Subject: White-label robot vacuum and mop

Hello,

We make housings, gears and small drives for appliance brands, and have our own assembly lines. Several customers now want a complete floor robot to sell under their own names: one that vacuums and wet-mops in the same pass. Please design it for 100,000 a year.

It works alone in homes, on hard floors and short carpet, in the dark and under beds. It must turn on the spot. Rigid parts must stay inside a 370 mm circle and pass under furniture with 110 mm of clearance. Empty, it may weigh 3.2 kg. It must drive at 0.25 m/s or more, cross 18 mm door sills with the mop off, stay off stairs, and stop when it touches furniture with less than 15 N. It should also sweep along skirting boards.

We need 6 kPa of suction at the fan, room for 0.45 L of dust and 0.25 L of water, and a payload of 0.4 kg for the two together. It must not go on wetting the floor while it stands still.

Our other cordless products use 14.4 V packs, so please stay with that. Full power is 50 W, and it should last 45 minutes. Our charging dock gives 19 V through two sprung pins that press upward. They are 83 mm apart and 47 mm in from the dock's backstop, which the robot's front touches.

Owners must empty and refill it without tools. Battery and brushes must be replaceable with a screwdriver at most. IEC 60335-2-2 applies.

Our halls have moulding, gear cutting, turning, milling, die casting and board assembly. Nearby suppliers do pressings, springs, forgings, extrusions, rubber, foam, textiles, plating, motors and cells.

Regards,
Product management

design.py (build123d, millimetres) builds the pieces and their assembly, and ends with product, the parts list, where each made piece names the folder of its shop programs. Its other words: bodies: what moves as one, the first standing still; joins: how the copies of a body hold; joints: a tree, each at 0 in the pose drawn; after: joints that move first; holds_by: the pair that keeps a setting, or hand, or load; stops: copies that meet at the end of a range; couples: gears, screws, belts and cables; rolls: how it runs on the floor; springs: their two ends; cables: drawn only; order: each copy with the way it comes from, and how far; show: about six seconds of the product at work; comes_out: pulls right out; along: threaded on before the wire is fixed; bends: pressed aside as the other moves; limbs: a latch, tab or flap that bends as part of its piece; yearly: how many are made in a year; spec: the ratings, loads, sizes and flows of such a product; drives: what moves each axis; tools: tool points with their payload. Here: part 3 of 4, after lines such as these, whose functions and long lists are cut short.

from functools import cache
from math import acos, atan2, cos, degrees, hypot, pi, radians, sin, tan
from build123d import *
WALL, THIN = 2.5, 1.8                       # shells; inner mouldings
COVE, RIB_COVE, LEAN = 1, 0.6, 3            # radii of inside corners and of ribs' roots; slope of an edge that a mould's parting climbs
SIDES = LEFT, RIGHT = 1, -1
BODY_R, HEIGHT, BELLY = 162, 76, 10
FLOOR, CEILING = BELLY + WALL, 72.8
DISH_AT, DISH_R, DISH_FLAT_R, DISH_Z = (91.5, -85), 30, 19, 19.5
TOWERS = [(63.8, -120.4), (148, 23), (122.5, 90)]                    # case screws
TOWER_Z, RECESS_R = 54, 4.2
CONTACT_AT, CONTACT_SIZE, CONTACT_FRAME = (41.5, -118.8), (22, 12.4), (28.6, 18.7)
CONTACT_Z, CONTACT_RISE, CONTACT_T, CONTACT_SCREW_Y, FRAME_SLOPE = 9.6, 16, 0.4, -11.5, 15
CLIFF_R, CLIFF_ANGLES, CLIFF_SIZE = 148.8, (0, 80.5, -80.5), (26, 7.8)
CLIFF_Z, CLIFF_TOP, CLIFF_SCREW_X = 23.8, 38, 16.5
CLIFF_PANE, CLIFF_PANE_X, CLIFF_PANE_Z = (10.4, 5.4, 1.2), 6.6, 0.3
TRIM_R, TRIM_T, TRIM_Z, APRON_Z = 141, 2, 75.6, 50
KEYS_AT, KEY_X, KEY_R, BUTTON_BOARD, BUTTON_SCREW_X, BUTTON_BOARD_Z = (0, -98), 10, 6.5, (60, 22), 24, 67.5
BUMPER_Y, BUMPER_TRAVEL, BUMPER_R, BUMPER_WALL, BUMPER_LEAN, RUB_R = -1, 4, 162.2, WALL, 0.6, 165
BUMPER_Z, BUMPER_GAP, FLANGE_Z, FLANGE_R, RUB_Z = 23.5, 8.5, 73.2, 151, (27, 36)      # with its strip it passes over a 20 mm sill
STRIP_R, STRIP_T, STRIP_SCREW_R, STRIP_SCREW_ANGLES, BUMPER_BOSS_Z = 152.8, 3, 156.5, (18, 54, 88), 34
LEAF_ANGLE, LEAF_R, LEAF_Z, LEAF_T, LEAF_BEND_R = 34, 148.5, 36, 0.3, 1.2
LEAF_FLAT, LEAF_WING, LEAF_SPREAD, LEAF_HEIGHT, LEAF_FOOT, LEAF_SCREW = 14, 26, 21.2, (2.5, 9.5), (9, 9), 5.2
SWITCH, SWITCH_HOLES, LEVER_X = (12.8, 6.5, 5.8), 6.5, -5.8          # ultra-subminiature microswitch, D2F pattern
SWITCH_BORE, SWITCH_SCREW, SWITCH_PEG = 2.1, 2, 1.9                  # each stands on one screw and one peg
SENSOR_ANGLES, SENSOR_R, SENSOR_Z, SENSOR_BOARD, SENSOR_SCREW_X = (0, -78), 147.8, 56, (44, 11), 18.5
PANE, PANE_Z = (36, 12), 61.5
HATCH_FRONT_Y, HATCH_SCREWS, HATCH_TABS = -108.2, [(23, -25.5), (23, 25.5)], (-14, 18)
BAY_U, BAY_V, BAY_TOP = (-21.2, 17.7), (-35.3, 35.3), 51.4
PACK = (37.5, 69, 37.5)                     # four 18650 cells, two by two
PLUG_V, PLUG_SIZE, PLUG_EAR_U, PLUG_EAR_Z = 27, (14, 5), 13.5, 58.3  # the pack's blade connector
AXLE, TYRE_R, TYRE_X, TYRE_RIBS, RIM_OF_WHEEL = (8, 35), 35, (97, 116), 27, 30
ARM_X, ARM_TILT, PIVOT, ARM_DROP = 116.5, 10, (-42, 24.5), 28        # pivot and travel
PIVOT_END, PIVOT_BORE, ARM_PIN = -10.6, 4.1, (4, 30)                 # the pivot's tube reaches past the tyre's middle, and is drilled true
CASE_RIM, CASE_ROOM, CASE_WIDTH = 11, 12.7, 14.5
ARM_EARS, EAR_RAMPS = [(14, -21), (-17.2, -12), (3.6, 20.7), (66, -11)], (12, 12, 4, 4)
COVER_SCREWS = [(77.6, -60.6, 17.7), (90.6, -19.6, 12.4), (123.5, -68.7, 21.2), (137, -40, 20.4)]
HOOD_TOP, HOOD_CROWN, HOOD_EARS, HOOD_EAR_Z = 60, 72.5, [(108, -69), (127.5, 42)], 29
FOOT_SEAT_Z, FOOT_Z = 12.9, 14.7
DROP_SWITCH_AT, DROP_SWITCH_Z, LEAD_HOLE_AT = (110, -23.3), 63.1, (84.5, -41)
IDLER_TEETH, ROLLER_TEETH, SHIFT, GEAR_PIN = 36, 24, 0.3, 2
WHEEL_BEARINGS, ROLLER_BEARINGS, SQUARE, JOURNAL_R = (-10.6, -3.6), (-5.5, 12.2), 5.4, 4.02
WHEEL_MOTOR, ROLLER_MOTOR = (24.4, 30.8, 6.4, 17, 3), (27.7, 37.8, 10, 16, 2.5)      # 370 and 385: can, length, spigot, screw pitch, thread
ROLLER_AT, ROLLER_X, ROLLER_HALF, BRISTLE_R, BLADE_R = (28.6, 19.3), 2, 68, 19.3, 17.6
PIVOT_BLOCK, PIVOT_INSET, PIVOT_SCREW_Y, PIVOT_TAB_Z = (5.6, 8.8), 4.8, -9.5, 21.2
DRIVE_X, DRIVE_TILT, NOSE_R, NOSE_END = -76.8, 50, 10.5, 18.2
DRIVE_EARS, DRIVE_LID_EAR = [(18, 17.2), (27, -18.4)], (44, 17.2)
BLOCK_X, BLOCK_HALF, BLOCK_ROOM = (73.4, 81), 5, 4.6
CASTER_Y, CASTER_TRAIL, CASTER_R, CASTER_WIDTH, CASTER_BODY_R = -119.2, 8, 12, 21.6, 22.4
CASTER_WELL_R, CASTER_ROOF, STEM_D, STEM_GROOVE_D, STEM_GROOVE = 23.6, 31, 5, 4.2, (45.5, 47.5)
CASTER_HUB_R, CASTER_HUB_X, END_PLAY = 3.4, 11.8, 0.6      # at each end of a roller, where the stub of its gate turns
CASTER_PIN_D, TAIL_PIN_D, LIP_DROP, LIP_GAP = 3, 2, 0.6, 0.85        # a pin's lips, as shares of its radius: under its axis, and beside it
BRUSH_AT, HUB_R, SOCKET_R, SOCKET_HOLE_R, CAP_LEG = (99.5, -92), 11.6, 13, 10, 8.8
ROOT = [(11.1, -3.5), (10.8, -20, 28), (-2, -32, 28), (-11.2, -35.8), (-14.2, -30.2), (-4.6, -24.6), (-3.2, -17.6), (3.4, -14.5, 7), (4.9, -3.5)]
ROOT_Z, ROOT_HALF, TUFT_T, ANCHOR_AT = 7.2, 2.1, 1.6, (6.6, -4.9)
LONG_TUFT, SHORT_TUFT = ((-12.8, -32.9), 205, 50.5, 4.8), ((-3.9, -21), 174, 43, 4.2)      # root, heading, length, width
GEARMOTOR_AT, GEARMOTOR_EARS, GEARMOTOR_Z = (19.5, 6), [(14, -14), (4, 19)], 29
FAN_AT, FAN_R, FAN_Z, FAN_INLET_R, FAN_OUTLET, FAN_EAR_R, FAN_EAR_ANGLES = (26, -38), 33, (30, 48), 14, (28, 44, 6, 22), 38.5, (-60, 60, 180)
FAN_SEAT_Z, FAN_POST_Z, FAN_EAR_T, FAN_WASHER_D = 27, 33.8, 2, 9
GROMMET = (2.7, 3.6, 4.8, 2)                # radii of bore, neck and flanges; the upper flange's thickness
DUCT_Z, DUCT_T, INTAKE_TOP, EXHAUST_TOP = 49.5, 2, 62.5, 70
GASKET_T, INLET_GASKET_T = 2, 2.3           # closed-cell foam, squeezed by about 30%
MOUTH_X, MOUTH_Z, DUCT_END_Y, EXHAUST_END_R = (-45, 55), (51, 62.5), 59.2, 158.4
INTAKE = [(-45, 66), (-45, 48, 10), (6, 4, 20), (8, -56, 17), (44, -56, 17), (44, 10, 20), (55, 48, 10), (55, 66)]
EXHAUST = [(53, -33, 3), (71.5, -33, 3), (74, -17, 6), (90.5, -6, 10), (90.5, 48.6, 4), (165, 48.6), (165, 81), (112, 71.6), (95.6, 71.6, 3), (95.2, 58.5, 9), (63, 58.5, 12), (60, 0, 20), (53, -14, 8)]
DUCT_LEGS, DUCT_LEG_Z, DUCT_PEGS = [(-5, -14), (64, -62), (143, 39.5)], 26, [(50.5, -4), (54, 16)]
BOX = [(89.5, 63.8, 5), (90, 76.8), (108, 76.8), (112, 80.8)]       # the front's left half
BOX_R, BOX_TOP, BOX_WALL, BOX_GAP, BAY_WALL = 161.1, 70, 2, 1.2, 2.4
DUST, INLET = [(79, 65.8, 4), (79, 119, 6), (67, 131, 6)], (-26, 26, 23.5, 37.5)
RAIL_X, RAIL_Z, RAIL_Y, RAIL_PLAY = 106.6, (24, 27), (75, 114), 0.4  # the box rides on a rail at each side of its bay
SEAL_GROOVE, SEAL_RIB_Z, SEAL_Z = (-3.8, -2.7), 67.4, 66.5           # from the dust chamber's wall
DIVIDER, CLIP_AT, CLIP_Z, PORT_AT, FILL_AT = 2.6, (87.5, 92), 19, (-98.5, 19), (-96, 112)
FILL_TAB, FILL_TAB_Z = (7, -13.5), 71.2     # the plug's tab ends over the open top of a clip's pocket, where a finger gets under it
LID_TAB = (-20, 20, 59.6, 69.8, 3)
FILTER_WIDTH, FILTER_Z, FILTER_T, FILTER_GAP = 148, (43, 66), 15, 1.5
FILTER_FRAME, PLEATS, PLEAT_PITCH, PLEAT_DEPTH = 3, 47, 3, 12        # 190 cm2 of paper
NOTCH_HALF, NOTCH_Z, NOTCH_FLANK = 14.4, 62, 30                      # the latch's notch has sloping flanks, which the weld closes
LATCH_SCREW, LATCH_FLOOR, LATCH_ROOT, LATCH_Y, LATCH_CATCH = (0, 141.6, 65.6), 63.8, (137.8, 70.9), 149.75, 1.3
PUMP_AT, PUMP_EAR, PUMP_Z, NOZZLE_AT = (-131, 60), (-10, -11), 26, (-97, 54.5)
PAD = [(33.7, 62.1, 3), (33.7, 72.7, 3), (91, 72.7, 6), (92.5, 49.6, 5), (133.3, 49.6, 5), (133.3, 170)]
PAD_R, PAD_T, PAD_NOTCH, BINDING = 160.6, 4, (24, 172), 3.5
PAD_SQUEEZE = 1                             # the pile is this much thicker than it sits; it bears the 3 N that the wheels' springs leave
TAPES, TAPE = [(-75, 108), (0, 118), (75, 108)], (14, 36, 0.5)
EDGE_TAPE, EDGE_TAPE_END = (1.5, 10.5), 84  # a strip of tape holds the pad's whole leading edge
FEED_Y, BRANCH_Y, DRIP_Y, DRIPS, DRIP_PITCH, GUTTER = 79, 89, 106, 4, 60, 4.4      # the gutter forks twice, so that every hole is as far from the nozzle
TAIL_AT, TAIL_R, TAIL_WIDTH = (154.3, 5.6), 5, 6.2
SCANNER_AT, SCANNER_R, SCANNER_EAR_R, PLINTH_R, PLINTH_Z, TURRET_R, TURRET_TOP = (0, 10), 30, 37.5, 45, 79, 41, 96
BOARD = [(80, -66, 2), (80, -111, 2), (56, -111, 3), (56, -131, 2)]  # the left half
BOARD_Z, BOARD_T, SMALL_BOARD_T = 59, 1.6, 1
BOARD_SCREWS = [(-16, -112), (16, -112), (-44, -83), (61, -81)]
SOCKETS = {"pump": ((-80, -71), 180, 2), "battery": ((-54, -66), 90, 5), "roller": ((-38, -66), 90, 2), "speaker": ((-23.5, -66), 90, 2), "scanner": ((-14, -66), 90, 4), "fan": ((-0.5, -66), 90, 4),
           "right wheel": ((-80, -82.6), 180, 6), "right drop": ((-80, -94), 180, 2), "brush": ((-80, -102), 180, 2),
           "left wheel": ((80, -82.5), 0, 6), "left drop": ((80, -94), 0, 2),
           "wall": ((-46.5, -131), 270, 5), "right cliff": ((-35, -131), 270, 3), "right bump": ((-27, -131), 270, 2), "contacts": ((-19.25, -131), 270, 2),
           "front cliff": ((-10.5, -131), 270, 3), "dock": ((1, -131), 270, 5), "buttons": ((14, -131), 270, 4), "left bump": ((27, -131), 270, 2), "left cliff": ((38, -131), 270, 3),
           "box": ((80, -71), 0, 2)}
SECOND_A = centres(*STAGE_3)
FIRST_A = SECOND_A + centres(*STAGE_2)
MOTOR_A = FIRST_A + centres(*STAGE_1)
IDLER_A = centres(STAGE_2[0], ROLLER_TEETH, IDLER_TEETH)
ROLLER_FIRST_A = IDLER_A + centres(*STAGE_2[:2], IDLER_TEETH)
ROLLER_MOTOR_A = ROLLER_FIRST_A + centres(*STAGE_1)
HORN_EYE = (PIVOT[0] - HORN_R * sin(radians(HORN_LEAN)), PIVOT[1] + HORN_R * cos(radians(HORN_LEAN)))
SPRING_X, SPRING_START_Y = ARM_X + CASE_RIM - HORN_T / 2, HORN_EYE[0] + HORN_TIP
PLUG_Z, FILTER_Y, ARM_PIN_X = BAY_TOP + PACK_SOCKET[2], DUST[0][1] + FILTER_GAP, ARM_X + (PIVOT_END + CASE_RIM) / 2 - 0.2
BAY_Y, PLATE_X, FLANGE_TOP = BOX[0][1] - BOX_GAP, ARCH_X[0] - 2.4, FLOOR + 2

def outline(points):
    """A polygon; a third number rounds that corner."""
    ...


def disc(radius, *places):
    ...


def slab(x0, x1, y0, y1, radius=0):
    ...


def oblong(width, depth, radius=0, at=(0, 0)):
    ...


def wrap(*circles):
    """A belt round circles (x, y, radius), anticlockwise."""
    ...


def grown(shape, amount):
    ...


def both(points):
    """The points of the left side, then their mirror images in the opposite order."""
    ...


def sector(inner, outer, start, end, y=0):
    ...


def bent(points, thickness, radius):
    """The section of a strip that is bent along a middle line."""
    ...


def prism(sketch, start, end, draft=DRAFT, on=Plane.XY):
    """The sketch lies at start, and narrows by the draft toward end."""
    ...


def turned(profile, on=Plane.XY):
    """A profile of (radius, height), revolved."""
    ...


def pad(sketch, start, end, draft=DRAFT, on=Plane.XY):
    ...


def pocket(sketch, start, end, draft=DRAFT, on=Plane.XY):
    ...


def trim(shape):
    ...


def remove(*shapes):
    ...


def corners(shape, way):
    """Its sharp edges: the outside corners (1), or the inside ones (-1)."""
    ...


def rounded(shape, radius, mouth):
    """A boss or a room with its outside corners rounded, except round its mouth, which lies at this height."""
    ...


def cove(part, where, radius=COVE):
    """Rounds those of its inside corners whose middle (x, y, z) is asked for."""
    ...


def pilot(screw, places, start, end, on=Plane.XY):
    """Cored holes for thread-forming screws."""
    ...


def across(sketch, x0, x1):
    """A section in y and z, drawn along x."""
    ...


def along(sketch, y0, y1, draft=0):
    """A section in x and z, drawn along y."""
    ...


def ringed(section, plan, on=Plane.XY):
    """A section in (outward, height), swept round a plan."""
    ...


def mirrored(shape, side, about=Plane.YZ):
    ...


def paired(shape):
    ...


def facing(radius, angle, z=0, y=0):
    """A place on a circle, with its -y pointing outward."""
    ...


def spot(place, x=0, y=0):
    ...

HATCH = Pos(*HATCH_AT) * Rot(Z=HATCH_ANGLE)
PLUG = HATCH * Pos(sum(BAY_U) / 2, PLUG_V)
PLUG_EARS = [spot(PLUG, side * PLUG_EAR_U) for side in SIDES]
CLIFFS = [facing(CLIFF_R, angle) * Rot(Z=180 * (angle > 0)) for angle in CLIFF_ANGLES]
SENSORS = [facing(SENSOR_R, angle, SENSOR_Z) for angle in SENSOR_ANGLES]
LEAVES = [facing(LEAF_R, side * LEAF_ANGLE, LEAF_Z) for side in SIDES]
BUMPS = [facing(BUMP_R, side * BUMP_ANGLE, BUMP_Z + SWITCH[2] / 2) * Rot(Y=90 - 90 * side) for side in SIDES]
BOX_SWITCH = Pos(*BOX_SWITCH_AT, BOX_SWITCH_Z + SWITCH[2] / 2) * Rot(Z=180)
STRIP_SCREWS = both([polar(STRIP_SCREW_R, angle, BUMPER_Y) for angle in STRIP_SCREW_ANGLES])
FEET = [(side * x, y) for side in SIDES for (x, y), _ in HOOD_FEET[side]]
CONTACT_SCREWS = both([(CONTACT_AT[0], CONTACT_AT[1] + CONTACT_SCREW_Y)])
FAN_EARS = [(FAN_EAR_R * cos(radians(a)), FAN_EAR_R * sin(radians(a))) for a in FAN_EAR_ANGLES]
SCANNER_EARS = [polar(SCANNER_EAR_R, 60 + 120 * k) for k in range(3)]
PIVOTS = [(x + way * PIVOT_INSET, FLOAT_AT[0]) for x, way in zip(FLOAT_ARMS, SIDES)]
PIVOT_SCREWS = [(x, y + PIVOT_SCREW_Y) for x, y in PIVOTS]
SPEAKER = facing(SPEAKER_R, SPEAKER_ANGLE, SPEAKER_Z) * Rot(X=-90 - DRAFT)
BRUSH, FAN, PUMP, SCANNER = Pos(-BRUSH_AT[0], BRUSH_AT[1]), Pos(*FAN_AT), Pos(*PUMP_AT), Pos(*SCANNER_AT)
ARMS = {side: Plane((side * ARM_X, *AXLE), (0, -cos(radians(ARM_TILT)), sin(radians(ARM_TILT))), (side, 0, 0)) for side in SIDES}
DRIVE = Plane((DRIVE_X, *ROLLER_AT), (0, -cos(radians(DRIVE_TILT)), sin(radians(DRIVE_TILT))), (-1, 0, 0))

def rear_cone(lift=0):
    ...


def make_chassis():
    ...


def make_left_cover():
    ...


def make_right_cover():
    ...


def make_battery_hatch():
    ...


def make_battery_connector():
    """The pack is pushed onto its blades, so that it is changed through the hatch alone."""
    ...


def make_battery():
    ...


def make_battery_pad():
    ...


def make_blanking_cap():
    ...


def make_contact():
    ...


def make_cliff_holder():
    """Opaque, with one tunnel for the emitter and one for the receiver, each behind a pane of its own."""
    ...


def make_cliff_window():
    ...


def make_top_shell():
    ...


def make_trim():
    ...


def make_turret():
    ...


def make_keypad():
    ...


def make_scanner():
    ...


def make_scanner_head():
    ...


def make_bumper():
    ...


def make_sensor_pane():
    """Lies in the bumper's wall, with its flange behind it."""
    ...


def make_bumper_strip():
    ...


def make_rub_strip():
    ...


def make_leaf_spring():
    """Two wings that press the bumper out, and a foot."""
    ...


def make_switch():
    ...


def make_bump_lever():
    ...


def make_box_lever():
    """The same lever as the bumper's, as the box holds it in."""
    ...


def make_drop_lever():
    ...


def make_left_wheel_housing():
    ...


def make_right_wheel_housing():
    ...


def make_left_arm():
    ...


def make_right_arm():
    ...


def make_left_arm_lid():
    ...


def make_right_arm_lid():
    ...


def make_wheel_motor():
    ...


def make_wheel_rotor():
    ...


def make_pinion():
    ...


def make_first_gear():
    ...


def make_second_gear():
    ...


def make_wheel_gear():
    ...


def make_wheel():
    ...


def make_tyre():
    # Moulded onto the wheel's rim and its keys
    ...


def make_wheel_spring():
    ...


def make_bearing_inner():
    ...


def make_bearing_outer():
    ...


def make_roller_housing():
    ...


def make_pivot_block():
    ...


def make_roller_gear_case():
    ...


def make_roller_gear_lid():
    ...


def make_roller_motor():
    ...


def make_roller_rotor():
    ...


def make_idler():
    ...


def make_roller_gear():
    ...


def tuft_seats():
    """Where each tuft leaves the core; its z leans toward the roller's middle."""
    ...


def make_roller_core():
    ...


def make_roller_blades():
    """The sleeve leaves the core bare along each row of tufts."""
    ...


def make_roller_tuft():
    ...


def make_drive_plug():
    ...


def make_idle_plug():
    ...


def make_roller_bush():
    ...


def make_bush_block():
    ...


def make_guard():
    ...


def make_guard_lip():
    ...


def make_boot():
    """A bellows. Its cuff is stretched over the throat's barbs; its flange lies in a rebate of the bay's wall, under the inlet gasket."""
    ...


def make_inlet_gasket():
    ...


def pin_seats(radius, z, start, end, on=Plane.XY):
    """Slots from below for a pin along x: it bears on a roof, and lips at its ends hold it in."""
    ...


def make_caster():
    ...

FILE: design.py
def barrel(radius, end_radius, width, bore, hub=0):
    """With a hub, which reaches so far to each side, it is cored out from both ends."""
    half = width / 2
    with BuildPart() as part:
        with BuildSketch(Plane.XZ):
            with BuildLine():
                ThreePointArc((end_radius, -half), (radius, 0), (end_radius, half))
                Polyline((end_radius, half), (0, half), (0, -half), (end_radius, -half))
            make_face()
        revolve(axis=Axis.Z)
        for side in SIDES:
            if hub:
                remove(mirrored(turned([(CASTER_HUB_R + 0.2, 1), (end_radius - 1.5, 1), (end_radius - 1.3, half), (CASTER_HUB_R, half)]), side, Plane.XY))
                pad(disc(CASTER_HUB_R), side * half, side * hub)
            remove(mirrored(turned([(0, 0), (bore, 0), (bore + 0.012 * (hub or half), hub or half), (0, hub or half)]), side, Plane.XY))
    return part.part


def make_caster_roller():
    return barrel(CASTER_R, 9, CASTER_WIDTH, CASTER_PIN_D / 2 + 0.1, CASTER_HUB_X)


def stem_profile():
    r = STEM_D / 2
    return [(0, 23.7), (3.2, 23.7), (3.5, 24), (3.5, 25.1), (r, 25.1), (r, STEM_GROOVE[1] + 1.5), (r - 0.7, STEM_GROOVE[1] + 3), (0, STEM_GROOVE[1] + 3)]


def make_caster_stem():
    with BuildPart() as part:
        add(turned(stem_profile()))
        pocket(disc(STEM_D) - disc(STEM_GROOVE_D / 2), *STEM_GROOVE, 0)
    return part.part


def make_brush_gearmotor():
    """Flat motor on a 40:1 spur box, with a plain bearing and felt seal in its nose."""
    low, high = GEARMOTOR_Z - 4.2, GEARMOTOR_Z + 7
    with BuildPart() as part:
        pad(wrap((0, 0, 13.5), (*GEARMOTOR_AT, 13.5)), low, high, 0)
        for ear in GEARMOTOR_EARS:
            pad(wrap((*ear, 3.4), (8, 2, 5)), GEARMOTOR_Z, GEARMOTOR_Z + 2, 0)
        add([prism(disc(12.2, GEARMOTOR_AT), high, high + 13, 0), prism(disc(SOCKET_HOLE_R - 0.3), 16.4, low, 0)])
        pocket(disc(1.45, *GEARMOTOR_EARS), low, high, 0)
        pocket(disc(3.65), 16, GEARMOTOR_Z + 5, 0)
    return part.part


def make_brush_shaft():
    # The collar at the tip is a sprung ring, which gives as the hub is pushed on or pulled off
    with BuildPart() as part:
        pad(disc(3.6), 15.5, GEARMOTOR_Z + 4.95, 0)
        pad(oblong(5, 5, 0.5), 10, 15.5, 0)
        add(turned([(0, 5.6), (1.8, 5.6), (2.3, 6.6), (2.3, 7.4), (1.85, 7.4), (1.85, 10), (0, 10)]))
    return part.part


def hub_solid():
    return turned([(0, 5.4), (7, 5.4, 18), (HUB_R, ROOT_Z), (HUB_R - 0.1, 15.4), (0, 15.4)])


def hub_shell():
    with BuildPart() as part:
        add(hub_solid())
        remove(turned([(4.6, 7.2), (HUB_R - 2, 8), (HUB_R - 1.8, 15.4), (4.4, 15.4)]))
    return part.part


def make_brush_hub():
    with BuildPart() as part:
        add(hub_shell())
        pocket(oblong(5.25, 5.25, 0.4), 15.4, 9.9)
        pocket(disc(1.15, ANCHOR_AT), 5, 9, 0)      # the root is moulded through it
        remove(turned([(0, 5), (2.45, 5), (2.45, 7.5), (1.95, 7.5), (1.95, 8.3), (2.45, 9.9), (0, 9.9)]))
    return part.part


def tuft_place(tuft):
    return Pos(*tuft[0], ROOT_Z) * Rot(Z=tuft[1])


def tuft(size):
    """A flat bundle of nylon bristles, whose tip lies on the floor."""
    with BuildPart() as part:
        add(along(bent([(-4, 0), (4, 0), (size[2], TUFT_T / 2 - ROOT_Z)], TUFT_T, 12), -size[3] / 2, size[3] / 2))
    return part.part


def make_long_tuft():
    return tuft(LONG_TUFT)


def make_short_tuft():
    return tuft(SHORT_TUFT)


def root_solid():
    with BuildPart() as part:
        add([prism(outline(ROOT), ROOT_Z, ROOT_Z + way * ROOT_HALF, 6) for way in SIDES])
    return part.part


def make_brush_root():
    with BuildPart() as part:
        add(root_solid())
        remove(make_brush_hub(), *(tuft_place(size) * tuft(size) for size in (LONG_TUFT, SHORT_TUFT)))
    return part.part


# Fan and duct

def make_fan():
    low, high = FAN_Z
    x0, x1, y0, y1 = FAN_OUTLET
    volute = lambda wall: disc(FAN_R - 2 + wall) + wrap((18, -12, 8 + wall), (x1 - 6, y0 + 6, 6 + wall), (x1 - 6, y1 - 6, 6 + wall), (20, y1 - 10, 6 + wall))
    with BuildPart() as part:
        pad(volute(2), low, high, 0)
        add(turned([(0, 17), (15, 17, 2), (15, 26), (24, 26), (24, low), (0, low)]))      # motor and its driver
        for ear in FAN_EARS:
            pad(wrap((*ear, GROMMET[2] + 0.6), (0, 0, 9)), low, low + FAN_EAR_T, 0)
        pocket(volute(0), low + 2, high - 2, 0)
        pocket(disc(FAN_INLET_R) + slab(*FAN_OUTLET, 6), high - 3, high, 0)
        pocket(disc(GROMMET[1], *FAN_EARS) + disc(2.05), 20, low + FAN_EAR_T, 0)
    return part.part


def make_impeller():
    low, high = FAN_Z[0] + 3, FAN_Z[1] - 3
    with BuildPart() as part:
        add(turned([(0, 20.05), (2, 20.05), (2, low), (25, low), (25, low + 1.2), (6, low + 1.2), (2, low + 6), (0, low + 6)]))
        with PolarLocations(0, 9):
            pad(bent([(10, 0), (18, 4), (21.5, 12)], 1, 9), low + 1, high, 0)
    return part.part


def make_fan_mount():
    """A grommet with a flange on each side of the fan's ear. The screw seats on the post inside it, and its wide head squeezes it by 0.2."""
    bore, neck, flange, thickness = GROMMET
    under, over = FAN_Z[0] - FAN_SEAT_Z, FAN_Z[0] + FAN_EAR_T - FAN_SEAT_Z
    with BuildPart() as part:
        add(turned([(bore, 0), (flange, 0), (flange, under), (neck, under), (neck, over), (flange, over), (flange, over + thickness, 0.8), (bore, over + thickness)]))
    return part.part


def fan_gasket_shape():
    x0, x1, y0, y1 = FAN_OUTLET
    return wrap((0, 0, FAN_INLET_R + 5), (x1 - 5, y0 + 5, 8.5), (x1 - 5, y1 - 5, 8.5)) - disc(FAN_INLET_R) - slab(*FAN_OUTLET, 6)


def make_fan_gasket():
    with BuildPart() as part:
        extrude(fan_gasket_shape(), GASKET_T)
    return part.part


def duct_ends(top):
    return prism(disc(EXHAUST_END_R) - slab(-60, 60, DUCT_END_Y, 170), DUCT_Z, top)


def make_duct_floor():
    top, post = DUCT_Z + DUCT_T, BOARD_SCREWS[3]
    with BuildPart() as part:
        with BuildSketch() as plan:
            add([grown(outline(INTAKE), DUCT_T), grown(outline(EXHAUST), DUCT_T), slab(40, 66, -30, 48)])
            add([wrap((*DUCT_LEGS[0], 5.4), (20, -20, 10), (14, 14, 10)), wrap((*DUCT_LEGS[2], 5.4), (DUCT_LEGS[2][0], 54, 7)), wrap((*post, 4), (DUCT_LEGS[1][0] + 1, DUCT_LEGS[1][1], 5.6), (62, -28, 6), (36, -48, 6))])
        pad(plan.sketch, DUCT_Z, top, 0)
        trim(duct_ends(top))
        pad(slab(64, 140, 52, 53.8), DUCT_Z, DUCT_Z - 5)      # rib under the exhaust
        cove(part, lambda x, y, z: abs(z - DUCT_Z) < 0.01, RIB_COVE)
        pad(disc(4.8, *DUCT_LEGS), top, DUCT_LEG_Z)
        pocket(disc(3.25, *DUCT_LEGS), top, DUCT_LEG_Z + 1.6)
        pad(disc(2.8, post), top, BOARD_Z)
        pad(disc(1.2, *DUCT_PEGS), top, top + 2.5, 0)      # pegs that locate the cover
        pocket(FAN * (disc(FAN_INLET_R) + slab(*FAN_OUTLET, 6)), DUCT_Z, top, 0)
        remove(prism(disc(1.45, *DUCT_LEGS), DUCT_LEG_Z, DUCT_LEG_Z + 2, 0), pilot(2.6, [post], BOARD_Z, top))
    return part.part


def make_duct_cover():
    base = DUCT_Z + DUCT_T
    with BuildPart() as part:
        pad(slab(40, 66, -27, 40), base, base + DUCT_T, 0)
        for channel, top in ((INTAKE, INTAKE_TOP), (EXHAUST, EXHAUST_TOP)):
            add(rounded(prism(grown(outline(channel), DUCT_T), base, top + DUCT_T, LEAN), COVE + DUCT_T, base))
            remove(rounded(prism(outline(channel), base, top, LEAN), COVE, base))
        cove(part, lambda x, y, z: abs(z - base - DUCT_T) < 0.01)
        trim(duct_ends(EXHAUST_TOP + 2))
        pocket(disc(1.3, *DUCT_PEGS), base, base + DUCT_T, 0)
    return part.part


def duct_gasket_shape():
    width, height = MOUTH_X[1] - MOUTH_X[0], MOUTH_Z[1] - MOUTH_Z[0]
    return oblong(width + 8, height + 7, 3) - oblong(width, height, 2)


def make_duct_gasket():
    with BuildPart() as part:
        extrude(duct_gasket_shape(), GASKET_T)
    return part.part


# Dust and water box

def box_outline(inset=0):
    return grown(outline(both([*BOX, (BOX[-1][0], 180)])), -inset) & disc(BOX_R - inset) if inset else outline(both([*BOX, (BOX[-1][0], 180)])) & disc(BOX_R)


def dust_outline(gap=0):
    return grown(outline(both(DUST)), gap) if gap else outline(both(DUST))


def clip_pockets(gap=0):
    return Compound([oblong(11.8 + 2 * gap, 14 + 2 * gap, 0, at) for at in both([CLIP_AT])])


def box_windows():
    front = BOX[0][1]
    return [along(slab(*INLET, 2) + slab(*MOUTH_X, *MOUTH_Z, 2), front - 2, front + BOX_WALL + 0.7), along(disc(4, PORT_AT), BOX[1][1] - 2, BOX[1][1] + BOX_WALL + 0.9)]


def rebates(wall=0):
    """The box's sides step in over the rails; its shoulders slope as they do."""
    x, z = RAIL_X - RAIL_PLAY - wall, RAIL_Z[1] + wall
    return paired(along(outline([(x - 0.3, 0), (x + 15, 0), (x + 15, z), (x, z)]), RAIL_Y[0], 130, 0.55))


def latch_notch():
    flare = (BOX_TOP - NOTCH_Z) * tan(radians(NOTCH_FLANK))
    return along(outline(both([(NOTCH_HALF, NOTCH_Z), (NOTCH_HALF + flare, BOX_TOP)])), 150, 170)


def tank_room():
    plan = box_outline(BOX_WALL) - dust_outline(DIVIDER) - oblong(2 * (DUST[0][0] + DIVIDER), 2 * BOX[1][1]) - clip_pockets(1.4)
    return rounded((prism(plan, BOX_TOP, BELLY, 0.55) & rear_cone(BOX_WALL).moved(Pos(Y=-1))) - rebates(BOX_WALL), COVE, BOX_TOP)


def dust_room():
    """With ribs behind and beside the filter, and the steps that it stands on."""
    edge, back = FILTER_WIDTH / 2, FILTER_Y + FILTER_T
    with BuildPart() as room:
        add(prism(dust_outline(), BOX_TOP, BELLY, 0.55) & rear_cone(BOX_WALL))
        for x, y, top in ((edge - 3.4, back - 0.3, FILTER_Z[1] - 1), (edge - 0.1, FILTER_Y + 5, FILTER_Z[1] - 1), (edge - 3, FILTER_Y + 5, FILTER_Z[0])):
            remove(*paired(prism(slab(x, DUST[0][0] + 0.8, y, y + 2.5), BELLY + 1, top, 0.55)))
    return rounded(room.part, COVE, BOX_TOP)


@cache
def box_body():
    with BuildPart() as part:
        add(prism(box_outline(), BOX_TOP, BELLY, 0.55) & rear_cone())
        remove(*rebates())
        fillet(corners(part.part, -1), COVE)
        remove(latch_notch(), tank_room(), dust_room())
        for plan, mouth, floor in ((clip_pockets(), BOX_TOP, CLIP_Z), (clip_pockets(-0.9), BELLY, CLIP_Z - BOX_WALL)):
            remove(*(rounded(prism(face, mouth, floor, 0.55), COVE, mouth) for face in plan.faces()))
        # slots for the mop plate's clips, steps along the floor's front edge
        pocket(Compound([oblong(3.4, 9, 0, at) for at in both([CLIP_AT])]), BELLY, CLIP_Z + 1, 0)
        pocket(Compound([slab(-53, 53, 58, 75, 3), *paired(slab(73, 86, 65.4, 72, 2.5))]), BELLY, BELLY + 0.8, 30)
    return part.part


def make_box():
    with BuildPart() as part:
        add(box_body())
        remove(*box_windows())
    return part.part


def fill_tab(gap=0):
    return wrap((0, 0, 5 + gap), (*FILL_TAB, 4 + gap))


def make_box_top():
    top = BOX_TOP + WALL
    with BuildPart() as part:
        pad((box_outline() + (slab(-115.6, 115.6, 83, 170) & disc(BOX_R))) - dust_outline(1.4) - slab(-80.4, 80.4, 0, 70), BOX_TOP, top, 0)
        # lips that locate it in the tank, recess and boss for the latch, filler neck
        pad(Compound([slab(*sorted((side * 108.4, side * 109.85)), 84, 108) for side in SIDES]) + sector(BOX_R - 3.6, BOX_R - 2.15, 145, 170) + sector(BOX_R - 3.6, BOX_R - 2.15, 190, 215), BOX_TOP, BOX_TOP - 2, 0)
        pad(slab(-14.1, 14.1, 134.4, 170) & disc(BOX_R - 1), BOX_TOP, NOTCH_Z)
        add(latch_notch() & prism(disc(BOX_R) - disc(BOX_R - 2.6), BOX_TOP, NOTCH_Z))
        pocket(slab(-12.4, 12.4, 136, 170), top, LATCH_FLOOR)
        pad(slab(-6, 6, 153.2, 154.8), LATCH_FLOOR, 67.7)      # stops the thumb before the latch is overstrained
        pad(disc(2.4, LATCH_SCREW[:2]), 62.5, 57)
        add(turned([(6, 66), (7.8, 66), (7.9, 68.6), (10.6, 68.6), (10.7, top), (9, top), (9, 70.4), (6, 70.4)], Plane((*FILL_AT, 0))))
        remove(turned([(0, 65), (5.95, 65), (6.05, 70.4), (9, 70.4), (9, 73), (0, 73)], Plane((*FILL_AT, 0))), pilot(2.2, [LATCH_SCREW[:2]], LATCH_FLOOR, 58.2))
        # groove for the plug's tab, and the finger's way in under its end
        pocket(Pos(*FILL_AT) * fill_tab(0.4), top, FILL_TAB_Z, 0)
        pocket(oblong(15, 14, 0, (1.6 - CLIP_AT[0], CLIP_AT[1])), BOX_TOP, top, 0)
    return part.part


def make_box_latch():
    """A leaf whose barb catches in the top shell; the thumb presses its end down. The gaskets' thrust runs along the leaf into the box."""
    (root, middle), tab_end = LATCH_ROOT, LATCH_SCREW[1] + 3.2
    under, over, tip = middle - 0.7, middle + 0.7, CEILING + LATCH_CATCH
    side = [(136.1, LATCH_FLOOR), (root - 0.25, LATCH_FLOOR), (root + 0.2, under), (160.5, under), (160.4, 75.4, 1), (154.2, 75.4), (154, over),
            (LATCH_Y + 0.05, over), (LATCH_Y - 0.2, tip), (LATCH_Y - 1, tip), (LATCH_Y - 4.2, over), (136.2, over)]
    with BuildPart() as part:
        add(across(outline(side), -12, 12))
        trim(prism(oblong(23.6, 400), LATCH_FLOOR, 76))
        pad(slab(-5.2, 5.2, root - 1, tab_end), LATCH_SCREW[2], LATCH_FLOOR)
        pocket(slab(-5.6, 5.6, root - 0.4, tab_end + 0.4), over, LATCH_SCREW[2])
        pocket(Compound([slab(*sorted((way * 8.5, way * 13)), 144, 152) for way in SIDES]), tip, over, 0)
        pocket(slab(-10, 10, 155.6, 159), under, 74)
        pocket(disc(1.2, LATCH_SCREW[:2]), LATCH_FLOOR, LATCH_SCREW[2], 0)
    return part.part


def make_dust_lid():
    top, (inner, outer) = BOX_TOP + WALL, SEAL_GROOVE
    with BuildPart() as part:
        pad(dust_outline(1.2) + slab(*LID_TAB), BOX_TOP, top, 0)      # with a thumb tab that overhangs the box's front
        # two ribs hold the seal's foot; the inner one also holds the filter down
        pad(dust_outline(outer + 1.3) - dust_outline(outer), BOX_TOP, SEAL_RIB_Z, 0)
        pad(dust_outline(inner) - dust_outline(inner - 1.3), BOX_TOP, FILTER_Z[1])
        with Locations((-14, 110), (14, 110)):      # finger dishes
            add(turned([(0, 62.5), (10.5, 62.5), (10.8, top - 1), (0, top - 1)]))
            remove(turned([(0, 64.3), (8.7, 64.3, 2), (9, top), (0, top)]))
    return part.part


def make_lid_seal():
    """A thin lip, bent 0.3 by the chamber's wall: the lid comes off at about 5 N, and the suction presses the lip tight."""
    inner, outer = SEAL_GROOVE[0] - 0.05, SEAL_GROOVE[1] + 0.05
    section = outline([(inner, BOX_TOP), (inner, SEAL_Z), (-1.1, SEAL_Z), (0.3, SEAL_Z + 2.2), (-0.25, SEAL_Z + 2.6), (-1.3, SEAL_RIB_Z), (outer, SEAL_RIB_Z), (outer, BOX_TOP)])
    with BuildPart() as part:
        add(ringed(section, dust_outline()))
    return part.part


def filter_face(inset=0):
    return oblong(FILTER_WIDTH - 2 * inset, FILTER_Z[1] - FILTER_Z[0] - 2 * inset, 1)


def make_filter():
    """A pleated HEPA element in a frame. On its clean side the frame leaves room for the air to gather."""
    height, clean = FILTER_Z[1] - FILTER_Z[0], FILTER_T - PLEAT_DEPTH - 0.5
    with BuildPart() as part:
        add(along(Pos(Y=height / 2) * filter_face(), 0, FILTER_T))
        remove(along(Pos(Y=height / 2) * filter_face(FILTER_FRAME), 0, clean))
        for count, mouth, tip in ((PLEATS, FILTER_T, clean + 1), (PLEATS - 1, clean, FILTER_T - 1)):
            with GridLocations(PLEAT_PITCH, 0, count, 1):
                pocket(outline([(-1.1, mouth), (1.1, mouth), (0, tip)]), FILTER_FRAME, height - FILTER_FRAME, 0)
    return part.part


def make_filter_gasket():
    with BuildPart() as part:
        extrude(filter_face() - filter_face(FILTER_FRAME + 0.2), GASKET_T)
    return part.part


def flap_shape():
    return oblong(INLET[1] - INLET[0] + 6, INLET[3] - INLET[2] + 8, 2)


def make_inlet_flap():
    with BuildPart() as part:
        extrude(flap_shape(), 0.5)
    return part.part


def make_fill_plug():
    with BuildPart() as part:
        add(turned([(0, 2), (8.6, 2), (8.6, 0), (6.25, 0), (6.2, -4), (5.6, -4.8), (4.5, -4.8), (4.4, 0.2), (0, 0.2)]))
        pad(fill_tab(), FILL_TAB_Z - BOX_TOP - 0.4, 2, 0)
        pocket(disc(0.4), 0, 2, 0)      # vent
    return part.part


def make_tank_valve():
    with BuildPart() as part:
        add(turned([(1.8, -1), (5.5, -1), (5.5, 0), (4.2, 0), (4.2, 2.1), (4.7, 2.1), (4.7, 2.6), (2.8, 5), (1.6, 5)]))
    return part.part


def make_spigot():
    with BuildPart() as part:
        add(turned([(0.8, -7), (1.2, -7), (1.6, -4), (1.3, -4), (1.3, -1.2), (4, -1.2), (4, 0), (2.5, 0), (2.5, 2.3), (2, 2.3), (2, 8), (1.4, 9.5), (0.8, 9.5)]))
    return part.part


def make_check_valve():
    with BuildPart() as part:
        add(turned([(0.7, -WALL), (2, -WALL), (2, 0), (3.5, 0), (3.5, 6), (1.3, 7), (1.3, 9), (1.6, 9), (1.2, 12), (0.7, 12)]))
    return part.part


def make_pump():
    with BuildPart() as part:
        pad(oblong(16, 16, 5), 21, 39, 0)
        pad(disc(7.7), 39, 59, 0)
        pad(wrap((*PUMP_EAR, 3.4), (0, 0, 6)), PUMP_Z, PUMP_Z + 2, 0)
        add(across(disc(1.5, (-3, 24), (3, 36)), 7, 14))
        remove(across(disc(0.7, (-3, 24), (3, 36)), 6, 14), prism(disc(1.45, PUMP_EAR), 20, 30, 0))
    return part.part


def make_speaker():
    with BuildPart() as part:
        add(turned([(0, 0.8), (11.5, 0.3), (12, 0), (14, 0), (14, 2.5), (12, 2.5), (8, 3.5), (8, 5), (0, 5)]))
    return part.part


# Mop

def mop_outline():
    return outline(both(PAD)) & disc(PAD_R)


def pad_outline():
    with BuildSketch() as sketch:
        add(mop_outline() - disc(PAD_NOTCH[0], (0, PAD_NOTCH[1])))
        fillet([v for v in sketch.vertices() if v.Y > 150], 5)
    return sketch.sketch


def pile_outline():
    return grown(pad_outline(), -BINDING + 0.7)


def make_mop_pad():
    with BuildPart() as part:
        extrude(pile_outline(), PAD_T + PAD_SQUEEZE)
    return part.part


def make_pad_binding():
    with BuildPart() as part:
        pad(pad_outline() - pile_outline(), 0.6, PAD_T, 0)
    return part.part


def make_tape():
    with BuildPart() as part:
        extrude(oblong(*TAPE[:2]), TAPE[2])
    return part.part


def edge_band(gap=0):
    return (grown(mop_outline(), gap - EDGE_TAPE[0]) - grown(mop_outline(), -EDGE_TAPE[1] - gap)) & slab(-PAD_R, PAD_R, 0, EDGE_TAPE_END + gap)


def make_edge_tape():
    with BuildPart() as part:
        extrude(edge_band(), TAPE[2])
    return part.part


def gutter(wall):
    """Its runs, each by its middle line."""
    x, y = NOZZLE_AT
    runs = [(x, x, y - 0.3, FEED_Y), (x, 0, FEED_Y, FEED_Y), (0, 0, FEED_Y, BRANCH_Y), (-DRIP_PITCH, DRIP_PITCH, BRANCH_Y, BRANCH_Y)]
    for fork in (-DRIP_PITCH, DRIP_PITCH):
        runs += [(fork, fork, BRANCH_Y, DRIP_Y), (fork - DRIP_PITCH / 2, fork + DRIP_PITCH / 2, DRIP_Y, DRIP_Y)]
    half = GUTTER / 2 + wall
    with BuildSketch() as sketch:
        add([slab(x0 - half, x1 + half, y0 - half, y1 + half) for x0, x1, y0, y1 in runs])
    return sketch.sketch


def make_mop_plate():
    top = PAD_T + WALL
    with BuildPart() as part:
        pad(mop_outline(), PAD_T, top, 0)
        # the gutter and the ribs that bear on the box
        pad(gutter(1.4), top, BELLY - 0.3)
        pocket(gutter(0), BELLY, top)
        pocket(disc(0.8, *(((k - (DRIPS - 1) / 2) * DRIP_PITCH, DRIP_Y) for k in range(DRIPS))), 0, BELLY, 0)
        pad(sector(132, 133.5, 150, 210) + slab(-52, 52, 96, 97.5), top, BELLY)
        pocket(Compound([edge_band(0.3), *(oblong(TAPE[0] + 0.6, TAPE[1] + 0.6, 0, at) for at in TAPES)]), PAD_T, PAD_T + 2 * TAPE[2], 0)
        # two clips, each over a window; their ramps let go at a pull of about 25 N
        x, y = CLIP_AT
        clip = outline([(x + 0.1, top - 1), (x + 2.5, top - 1), (x + 2.3, CLIP_Z + 0.9), (x + 1.4, CLIP_Z + 3), (x + 0.3, CLIP_Z + 3)])
        under_ramps = outline([(x, 0), (x + 5.7, 0), (x + 5.7, CLIP_Z + 2.85), (x, CLIP_Z - 1.15)])
        add(paired(along(clip, y - 5, y + 5) & prism(oblong(20, 8.8, 0, CLIP_AT), top - 1, CLIP_Z + 4, LEAN)))
        remove(*paired(prism(slab(x + 1.45, x + 3.8, y - 4.7, y + 4.7), PAD_T, CLIP_Z + 3) & along(under_ramps, y - 6, y + 6)))
        # two lugs stand in the box's clip pockets, and take the floor's drag and knocks off the clips
        pad(Compound([oblong(2.6, 11.8, 0, at) for at in both([(x - 3.5, y)])]), top, BELLY + 3)
        # tail roller
        pad(oblong(15, 6, 1, (0, TAIL_AT[0])), top, TAIL_AT[1] + 2.6, 0)
        pocket(oblong(TAIL_WIDTH + 2 * END_PLAY, 2 * TAIL_R + 0.6, 1, (0, TAIL_AT[0])), BELLY, 0)
        pin_seats(TAIL_PIN_D / 2, TAIL_AT[1], TAIL_WIDTH / 2 + END_PLAY - 0.1, 6.3, Plane((0, TAIL_AT[0], 0)))
    return part.part


def make_tail_roller():
    return barrel(TAIL_R, 4.3, TAIL_WIDTH, TAIL_PIN_D / 2 + 0.1)


# Boards

def board(shape, holes, hole, thickness):
    with BuildPart() as part:
        extrude(shape - disc(hole / 2, *holes), thickness)
    return part.part


BOARDS = {"main": (lambda: outline(both(BOARD)), BOARD_SCREWS, 2.9, BOARD_T),
          "cliff": (lambda: slab(-CLIFF_SIZE[0] / 2, CLIFF_SCREW_X + 3.2, -CLIFF_SIZE[1] / 2, CLIFF_SIZE[1] / 2, 1), [(CLIFF_SCREW_X, 0)], 2.4, SMALL_BOARD_T),
          "sensor": (lambda: oblong(*SENSOR_BOARD, 2), both([(SENSOR_SCREW_X, 0)]), 2.4, SMALL_BOARD_T),
          "button": (lambda: oblong(*BUTTON_BOARD, 2), both([(BUTTON_SCREW_X, 0)]), 2.4, BOARD_T)}


def make_main_board():
    return board(BOARDS["main"][0](), *BOARDS["main"][1:])


def make_cliff_board():
    return board(BOARDS["cliff"][0](), *BOARDS["cliff"][1:])


def make_sensor_board():
    return board(BOARDS["sensor"][0](), *BOARDS["sensor"][1:])


def make_button_board():
    return board(BOARDS["button"][0](), *BOARDS["button"][1:])


# Standard parts

@cache
def screw(d, length, machine=False):
    """A pan head with a cross recess."""
    r, high = (round(d + 0.05 * (d < 3) - 0.2 * (d == 3), 1), 0.8 * d) if machine else (0.95 * d, 0.83 * d)
    r, point = min(r, d), (0.38 * d, 0.12 * d) if machine else (0.1 * d, 0.8 * d)
    with BuildPart() as part:
        add(turned([(0, -length), (point[0], -length), (d / 2, point[1] - length), (d / 2, 0), (r, 0), (r, 0.55 * high), (0.65 * r, high), (0, high)]))
        pocket(oblong(1.1 * r, 0.25 * r) + oblong(0.25 * r, 1.1 * r), high, 0.45 * high, 0)
    return part.part


@cache
def wide_screw(d, length, head, wings):
    """A thread-forming screw with a truss head, whose recess has three or four wings."""
    r, high = head / 2, 0.75 * d
    with BuildPart() as part:
        add(turned([(0, -length), (0.1 * d, -length), (d / 2, 0.8 * d - length), (d / 2, 0), (r, 0), (r, 0.35 * high), (0.75 * d, high), (0, high)]))
        with PolarLocations(0, wings, 90):
            pocket(slab(0, 0.7 * d, -0.13 * d, 0.13 * d), high, 0.35 * high, 0)
    return part.part


@cache
def pin(d, length):
    with BuildPart() as part:
        extrude(disc(d / 2), length)
        chamfer(part.edges().filter_by(GeomType.CIRCLE), d / 10)
    return part.part


def down(places, z):
    """Screws that point down, with their heads at z."""
    return [Pos(x, y, z) for x, y in places]


def up(places, z):
    return [Pos(x, y, z) * Rot(X=180) for x, y in places]


def on_case(plane, places, z, side=RIGHT):
    return [Location(plane) * Pos(a, -side * b, z) for a, b in places]


def on_arms(places, z):
    return [place for side in SIDES for place in on_case(ARMS[side], places, z, side)]


def wall_plane(x, y, z):
    """Its z points to the rear."""
    return Location(Plane((x, y, z), (1, 0, 0), (0, 1, 0)))


ROLLER = Pos(ROLLER_X, *ROLLER_AT)
ALONG_X = Rot(Y=90)
MOUTH = (sum(MOUTH_X) / 2, sum(MOUTH_Z) / 2)

if __name__ == "__main__":
    cover_screws = [up([(side * x, y)], z)[0] for side in SIDES for x, y, z in COVER_SCREWS]
    contact, cliff_window, cliff_board, sensor_board, pane = make_contact(), make_cliff_window(), make_cliff_board(), make_sensor_board(), make_sensor_pane()
    cliff_holder, roller_tuft, edge_tape = make_cliff_holder(), make_roller_tuft(), make_edge_tape()
    leaf, switch, bump_lever, drop_lever, spring = make_leaf_spring(), make_switch(), make_bump_lever(), make_drop_lever(), make_wheel_spring()
    wheel_motor, wheel_rotor, pinion, first_gear, second_gear = make_wheel_motor(), make_wheel_rotor(), make_pinion(), make_first_gear(), make_second_gear()
    wheel_gear, wheel, tyre, inner_ring, outer_ring = make_wheel_gear(), make_wheel(), make_tyre(), make_bearing_inner(), make_bearing_outer()
    pivot_block, fan_mount, duct_gasket, tape = make_pivot_block(), make_fan_mount(), make_duct_gasket(), make_tape()
    axles, motors = on_arms([(0, 0)], 0), on_arms([(MOTOR_A, 0)], 0) + on_case(DRIVE, [(ROLLER_MOTOR_A, 0)], 0)
    bearings = [axle * Pos(Z=z) for axle in axles for z in WHEEL_BEARINGS] + [Location(DRIVE.offset(z)) for z in ROLLER_BEARINGS]
    drops = [Pos(side * DROP_SWITCH_AT[0], DROP_SWITCH_AT[1], DROP_SWITCH_Z + SWITCH[2] / 2) * Rot(Y=90 - 90 * side) for side in SIDES]
    assembly = Compound(children=[
        Location() * make_chassis(),  # Chassis-1
        Location() * make_left_cover(),  # Left cover-1
        Location() * make_right_cover(),  # Right cover-1
        *[place * screw(2.6, 8) for place in cover_screws],  # Cover screw
        Location() * make_battery_hatch(),  # Battery hatch-1
        *[place * screw(2.9, 9.5) for place in up([spot(HATCH, *p) for p in HATCH_SCREWS], 12.7)],  # Hatch screw
        HATCH * Pos(sum(BAY_U) / 2, 0, BAY_TOP - PACK[2]) * make_battery(),  # Battery-1
        HATCH * Pos(sum(BAY_U) / 2, 0, FLOOR) * make_battery_pad(),  # Battery pad-1
        PLUG * make_battery_connector(),  # Battery connector-1
        *[place * screw(2.2, 6.5) for place in down(PLUG_EARS, PLUG_EAR_Z + 1.7)],  # Connector screw
        Pos(*BRUSH_AT, DISH_Z + 0.8) * make_blanking_cap(),  # Blanking cap-1
        *[Pos(*at, CONTACT_Z) * contact for at in both([CONTACT_AT])],  # Contact
        *[place * screw(2.6, 6.5) for place in down(CONTACT_SCREWS, CONTACT_Z + CONTACT_RISE)],  # Contact screw
        *[place * Pos(Z=CLIFF_Z) * cliff_holder for place in CLIFFS],  # Cliff holder
        *[place * Rot(Z=turn) * Pos(CLIFF_PANE_X, 0, CLIFF_Z + CLIFF_PANE_Z) * cliff_window for place in CLIFFS for turn in (0, 180)],  # Cliff window
        *[place * Pos(Z=CLIFF_TOP) * cliff_board for place in CLIFFS],  # Cliff board
        *[place * Pos(CLIFF_SCREW_X, 0, CLIFF_TOP + SMALL_BOARD_T) * screw(2.2, 8) for place in CLIFFS],  # Cliff screw
        Location() * make_top_shell(),  # Top shell-1

        *[place * screw(2.9, 9.5) for place in up(both(TOWERS), TOWER_Z - 2)],  # Case screw
        Pos(Z=TRIM_Z) * make_trim(),  # Trim-1
        SCANNER * Pos(Z=PLINTH_Z) * make_turret(),  # Turret-1
        SCANNER * make_scanner(),  # Scanner-1
        SCANNER * make_scanner_head(),  # Scanner head-1
        *[SCANNER * place * screw(2.6, 11) for place in up(SCANNER_EARS, PLINTH_Z - WALL - 2)],  # Scanner screw
        Pos(*KEYS_AT, BUTTON_BOARD_Z + BOARD_T) * make_keypad(),  # Keypad-1
        Pos(*KEYS_AT, BUTTON_BOARD_Z) * make_button_board(),  # Button board-1
        *[place * screw(2.2, 6.5) for place in up(both([(BUTTON_SCREW_X, KEYS_AT[1])]), BUTTON_BOARD_Z)],  # Button screw
        *[place * sensor_board for place in SENSORS],  # Sensor board
        *[sensor * place * screw(2.2, 6.5) for sensor in SENSORS for place in up(both([(SENSOR_SCREW_X, 0)]), 0)],  # Sensor screw
        Pos(Z=BOARD_Z) * make_main_board(),  # Main board-1
        *[place * screw(2.6, 8) for place in down(BOARD_SCREWS, BOARD_Z + BOARD_T)],  # Board screw
        SPEAKER * make_speaker(),  # Speaker-1
        Location() * make_bumper(),  # Bumper-1
        Location() * make_bumper_strip(),  # Bumper strip-1
        Location() * make_rub_strip(),  # Rub strip-1
        *[place * screw(2.2, 9.5) for place in up(STRIP_SCREWS, BUMPER_Z - STRIP_T + 1.7)],  # Strip screw
        *[facing(BUMPER_R, angle, PANE_Z, BUMPER_Y) * pane for angle in SENSOR_ANGLES],  # Sensor pane
        *[place * leaf for place in LEAVES],  # Leaf spring
        *[place * Pos(0, LEAF_SCREW, LEAF_T) * screw(2.6, 6.5) for place in LEAVES],  # Leaf screw
        *[place * switch for place in BUMPS],  # Bump switch
        *[place * bump_lever for place in BUMPS],  # Bump lever
        *[place * switch for place in drops],  # Drop switch
        *[place * drop_lever for place in drops],  # Drop lever
        BOX_SWITCH * switch,  # Box switch-1
        BOX_SWITCH * make_box_lever(),  # Box lever-1
        *[Pos(*spot(place, SWITCH_HOLES / 2), place.position.Z + SWITCH[2] / 2) * screw(SWITCH_SCREW, 11) for place in [*BUMPS, *drops, BOX_SWITCH]],  # Switch screw
        Location() * make_left_wheel_housing(),  # Left wheel housing-1
        Location() * make_right_wheel_housing(),  # Right wheel housing-1
        *[place * screw(2.6, 8) for place in down(both(HOOD_EARS), HOOD_EAR_Z + 2)],  # Housing screw
        *[place * wide_screw(2.9, 9.5, 7, 3) for place in up(FEET[:2], FOOT_SEAT_Z)],  # Black screw
        *[place * screw(2.9, 9.5) for place in up(FEET[2:], FOOT_SEAT_Z)],  # Foot screw
        axles[0] * make_left_arm(),  # Left arm-1
        axles[1] * make_right_arm(),  # Right arm-1
        axles[0] * make_left_arm_lid(),  # Left arm lid-1
        axles[1] * make_right_arm_lid(),  # Right arm lid-1
        *[place * screw(2.2, 6.5) for place in on_arms(ARM_EARS, CASE_ROOM) + on_case(DRIVE, [DRIVE_LID_EAR], CASE_ROOM)],  # Lid screw
        *[Pos(side * ARM_PIN_X - ARM_PIN[1] / 2, *PIVOT) * ALONG_X * pin(*ARM_PIN) for side in SIDES],  # Arm pin
        *[Pos(side * SPRING_X, SPRING_START_Y, HORN_EYE[1]) * Rot(X=-90) * spring for side in SIDES],  # Wheel spring
        *[place * wheel_motor for place in motors[:2]],  # Wheel motor
        *[place * wheel_rotor for place in motors[:2]],  # Wheel rotor
        *[place * Pos(0, side * WHEEL_MOTOR[3] / 2, THIN) * screw(3, 5, True) for place in motors[:2] for side in SIDES],  # Wheel motor screw
        *[place * pinion for place in motors],  # Pinion
        *[place * first_gear for place in on_arms([(FIRST_A, 0)], 0) + on_case(DRIVE, [(ROLLER_FIRST_A, 0)], 0)],  # First gear
        *[place * second_gear for place in on_arms([(SECOND_A, 0)], 0)],  # Second gear
        *[place * pin(GEAR_PIN, 14) for place in on_arms([(FIRST_A, 0), (SECOND_A, 0)], -0.2) + on_case(DRIVE, [(ROLLER_FIRST_A, 0), (IDLER_A, 0)], -0.2)],  # Gear pin
        *[place * wheel_gear for place in axles],  # Wheel gear
        *[place * outer_ring for place in bearings],  # Bearing outer
        *[place * inner_ring for place in bearings],  # Bearing inner
        *[place * wheel for place in axles],  # Wheel
        *[place * tyre for place in axles],  # Tyre
        *[place * Pos(Z=TYRE_X[0] - ARM_X + 2.5) * Rot(X=180) * screw(2.6, 11) for place in axles],  # Wheel screw
        Location() * make_roller_housing(),  # Roller housing-1
        *[Pos(*place) * pivot_block for place in PIVOTS],  # Pivot block
        *[place * screw(2.6, 8) for place in down(PIVOT_SCREWS, PIVOT_TAB_Z + 2)],  # Pivot screw
        Location(DRIVE) * make_roller_gear_case(),  # Roller gear case-1
        Location(DRIVE) * make_roller_gear_lid(),  # Roller gear lid-1
        *[place * screw(2.6, 19) for place in on_case(DRIVE, DRIVE_EARS, CASE_ROOM)],  # Drive screw
        motors[2] * make_roller_motor(),  # Roller motor-1
        motors[2] * make_roller_rotor(),  # Roller rotor-1
        *[motors[2] * Pos(0, side * ROLLER_MOTOR[3] / 2, THIN) * screw(2.5, 5, True) for side in SIDES],  # Roller motor screw
        Location(DRIVE) * Pos(IDLER_A, 0) * make_idler(),  # Idler-1
        Location(DRIVE) * make_roller_gear(),  # Roller gear-1
        ROLLER * make_roller_core(),  # Roller core-1
        ROLLER * make_roller_blades(),  # Roller blades-1
        *[ROLLER * seat * roller_tuft for seat in tuft_seats()],  # Roller tuft
        Location(DRIVE.offset(DRIVE_X - ROLLER_X + ROLLER_HALF)) * make_drive_plug(),  # Drive plug-1
        ROLLER * Pos(X=ROLLER_HALF) * ALONG_X * make_idle_plug(),  # Idle plug-1
        ROLLER * Pos(X=ROLLER_HALF - 3) * ALONG_X * pin(3, 12),  # Roller pin-1
        Pos(BLOCK_X[0], *ROLLER_AT) * ALONG_X * make_roller_bush(),  # Roller bush-1
        Pos(BLOCK_X[0], *ROLLER_AT) * ALONG_X * make_bush_block(),  # Bush block-1
        Location() * make_guard(),  # Guard-1
        Location() * make_guard_lip(),  # Guard lip-1
        Location() * make_boot(),  # Boot-1
        Location(Plane.XZ.offset(-BAY_Y - INLET_GASKET_T)) * make_inlet_gasket(),  # Inlet gasket-1
        Pos(Y=CASTER_Y) * make_caster(),  # Caster-1
        Pos(Y=CASTER_Y) * make_caster_stem(),  # Caster stem-1
        Pos(0, CASTER_Y + CASTER_TRAIL, CASTER_R) * ALONG_X * make_caster_roller(),  # Caster roller-1
        Pos(-15, CASTER_Y + CASTER_TRAIL, CASTER_R) * ALONG_X * pin(CASTER_PIN_D, 30),  # Caster pin-1
        BRUSH * make_brush_gearmotor(),  # Brush gearmotor-1
        BRUSH * make_brush_shaft(),  # Brush shaft-1
        *[BRUSH * place * screw(2.6, 8) for place in down(GEARMOTOR_EARS, GEARMOTOR_Z + 2)],  # Gearmotor screw
        BRUSH * make_brush_hub(),  # Brush hub-1
        BRUSH * make_brush_root(),  # Brush root-1
        BRUSH * tuft_place(LONG_TUFT) * make_long_tuft(),  # Long tuft-1
        BRUSH * tuft_place(SHORT_TUFT) * make_short_tuft(),  # Short tuft-1
        FAN * make_fan(),  # Fan-1
        FAN * make_impeller(),  # Impeller-1
        *[FAN * Pos(*ear, FAN_SEAT_Z) * fan_mount for ear in FAN_EARS],  # Fan mount
        *[FAN * place * wide_screw(2.6, 6.5, FAN_WASHER_D, 4) for place in down(FAN_EARS, FAN_POST_Z)],  # Fan screw
        FAN * Pos(Z=DUCT_Z - GASKET_T) * make_fan_gasket(),  # Fan gasket-1
        Location() * make_duct_floor(),  # Duct floor-1
        Location() * make_duct_cover(),  # Duct cover-1
        *[place * screw(2.6, 8) for place in down(DUCT_LEGS, DUCT_LEG_Z + 1.6)],  # Duct screw
        *[wall_plane(MOUTH[0], y, MOUTH[1]) * duct_gasket for y in (DUCT_END_Y, BAY_Y)],  # Duct gasket
        Location() * make_box(),  # Box-1
        Location() * make_box_top(),  # Box top-1
        Location() * make_box_latch(),  # Box latch-1
        Pos(*LATCH_SCREW) * screw(2.2, 6.5),  # Latch screw-1
        Location() * make_dust_lid(),  # Dust lid-1
        Location() * make_lid_seal(),  # Lid seal-1
        Pos(0, FILTER_Y, FILTER_Z[0]) * make_filter(),  # Filter-1
        wall_plane(0, FILTER_Y - GASKET_T, sum(FILTER_Z) / 2) * make_filter_gasket(),  # Filter gasket-1
        wall_plane(0, DUST[0][1] + 0.38, sum(INLET[2:]) / 2 + 1) * Rot(X=0.55) * make_inlet_flap(),  # Inlet flap-1
        Pos(*FILL_AT, BOX_TOP + 0.4) * make_fill_plug(),  # Fill plug-1
        wall_plane(PORT_AT[0], BOX[1][1] + 0.5, PORT_AT[1]) * make_tank_valve(),  # Tank valve-1
        wall_plane(PORT_AT[0], BOX[1][1] - BOX_GAP - BAY_WALL, PORT_AT[1]) * make_spigot(),  # Spigot-1
        Pos(*NOZZLE_AT, FLOOR) * make_check_valve(),  # Check valve-1
        PUMP * make_pump(),  # Pump-1
        PUMP * Pos(*PUMP_EAR, PUMP_Z + 2) * screw(2.6, 8),  # Pump screw-1
        Location() * make_mop_plate(),  # Mop plate-1
        *[Pos(*place, PAD_T + TAPE[2]) * tape for place in TAPES],  # Hook tape
        *[Pos(*place, PAD_T) * tape for place in TAPES],  # Loop tape
        Pos(Z=PAD_T + TAPE[2]) * edge_tape,  # Edge hook tape-1
        Pos(Z=PAD_T) * edge_tape,  # Edge loop tape-1
        Location() * make_mop_pad(),  # Mop pad-1
        Location() * make_pad_binding(),  # Pad binding-1
        Pos(0, *TAIL_AT) * ALONG_X * make_tail_roller(),  # Tail roller-1
        Pos(-6, *TAIL_AT) * ALONG_X * pin(TAIL_PIN_D, 12),  # Tail pin-1
    ])


def copies(name, first, last=None):
    return [f"{name}-{k}" for k in (range(first, last + 1) if last else range(1, first + 1))]


def one(*names):
    return [f"{name}-1" for name in names]


def made(material, finish, *names, **more):
    return {name: {"folder": name.lower().replace(" ", "_"), "material": material, "finish": finish, **more} for name in names}


def bought(what, *names, **more):
    return {name: {"bought": what, **more} for name in names}


def motor_threads(size):
    return [{"male": False, "d": size[4], "pitch": 0.5 if size[4] == 3 else 0.45, "from": [0, side * size[3] / 2, 0], "to": [0, side * size[3] / 2, -4]} for side in SIDES]


def own_thread(d, pitch, length):
    return [{"male": True, "d": d, "pitch": -pitch, "from": [0, 0, 0], "to": [0, 0, -length]}]


def hinge(name, on, at, axis, **more):
    return {"name": name, "type": "hinge", "on": on, "moves": name, "at": list(at), "axis": list(axis), **more}


def mesh(follows, drive, ratio, *between):
    return {"follows": follows, "drive": drive, "ratio": -ratio, "between": list(between)}


def put(names, way=None, travel=30, **more):
    return {"put": names if isinstance(names, list) else [names], **({"from": list(way), "travel": travel} if way else {}), **more}


def group(name, *steps):
    return {"group": name, "steps": list(steps)}


def cable(d, finish, points, start, end, body="frame", aside=0, turn=0):
    """It leaves its first point along start, and meets its last, on that body, along end; a core lies aside of that line."""
    points = [Vector(p) for p in points]
    ways = [w.normalized() for w in (Vector(start), *((c - b).normalized() + (b - a).normalized() for a, b, c in zip(points, points[1:], points[2:])), Vector(end))]
    side, through = ways[0].cross(Vector(ABOVE)).rotate(Axis((0, 0, 0), start), turn) * aside, []
    for point, before, way in zip(points, ways[:1] + ways, ways):
        side -= (before + way) * (side.dot(way) / (1 + before.dot(way)))
        through.append(["frame", [round(v, 2) for v in point + side], [round(v, 3) for v in way]])
    through[-1][0] = body
    return {"d": d, "finish": finish, "through": through}


def lead(socket, d, points, end, body="frame"):
    """One core for each pin of a socket, in a round bundle."""
    (x, y), angle, pins = SOCKETS[socket]
    start, way = (x, y, BOARD_Z + BOARD_T + 2), (cos(radians(angle)), sin(radians(angle)), 0)
    return [cable(d, f"{CORES[k]} plastic", [start, *points], way, end, body, d / 2 / sin(pi / pins), 360 * k / pins) for k in range(pins)]
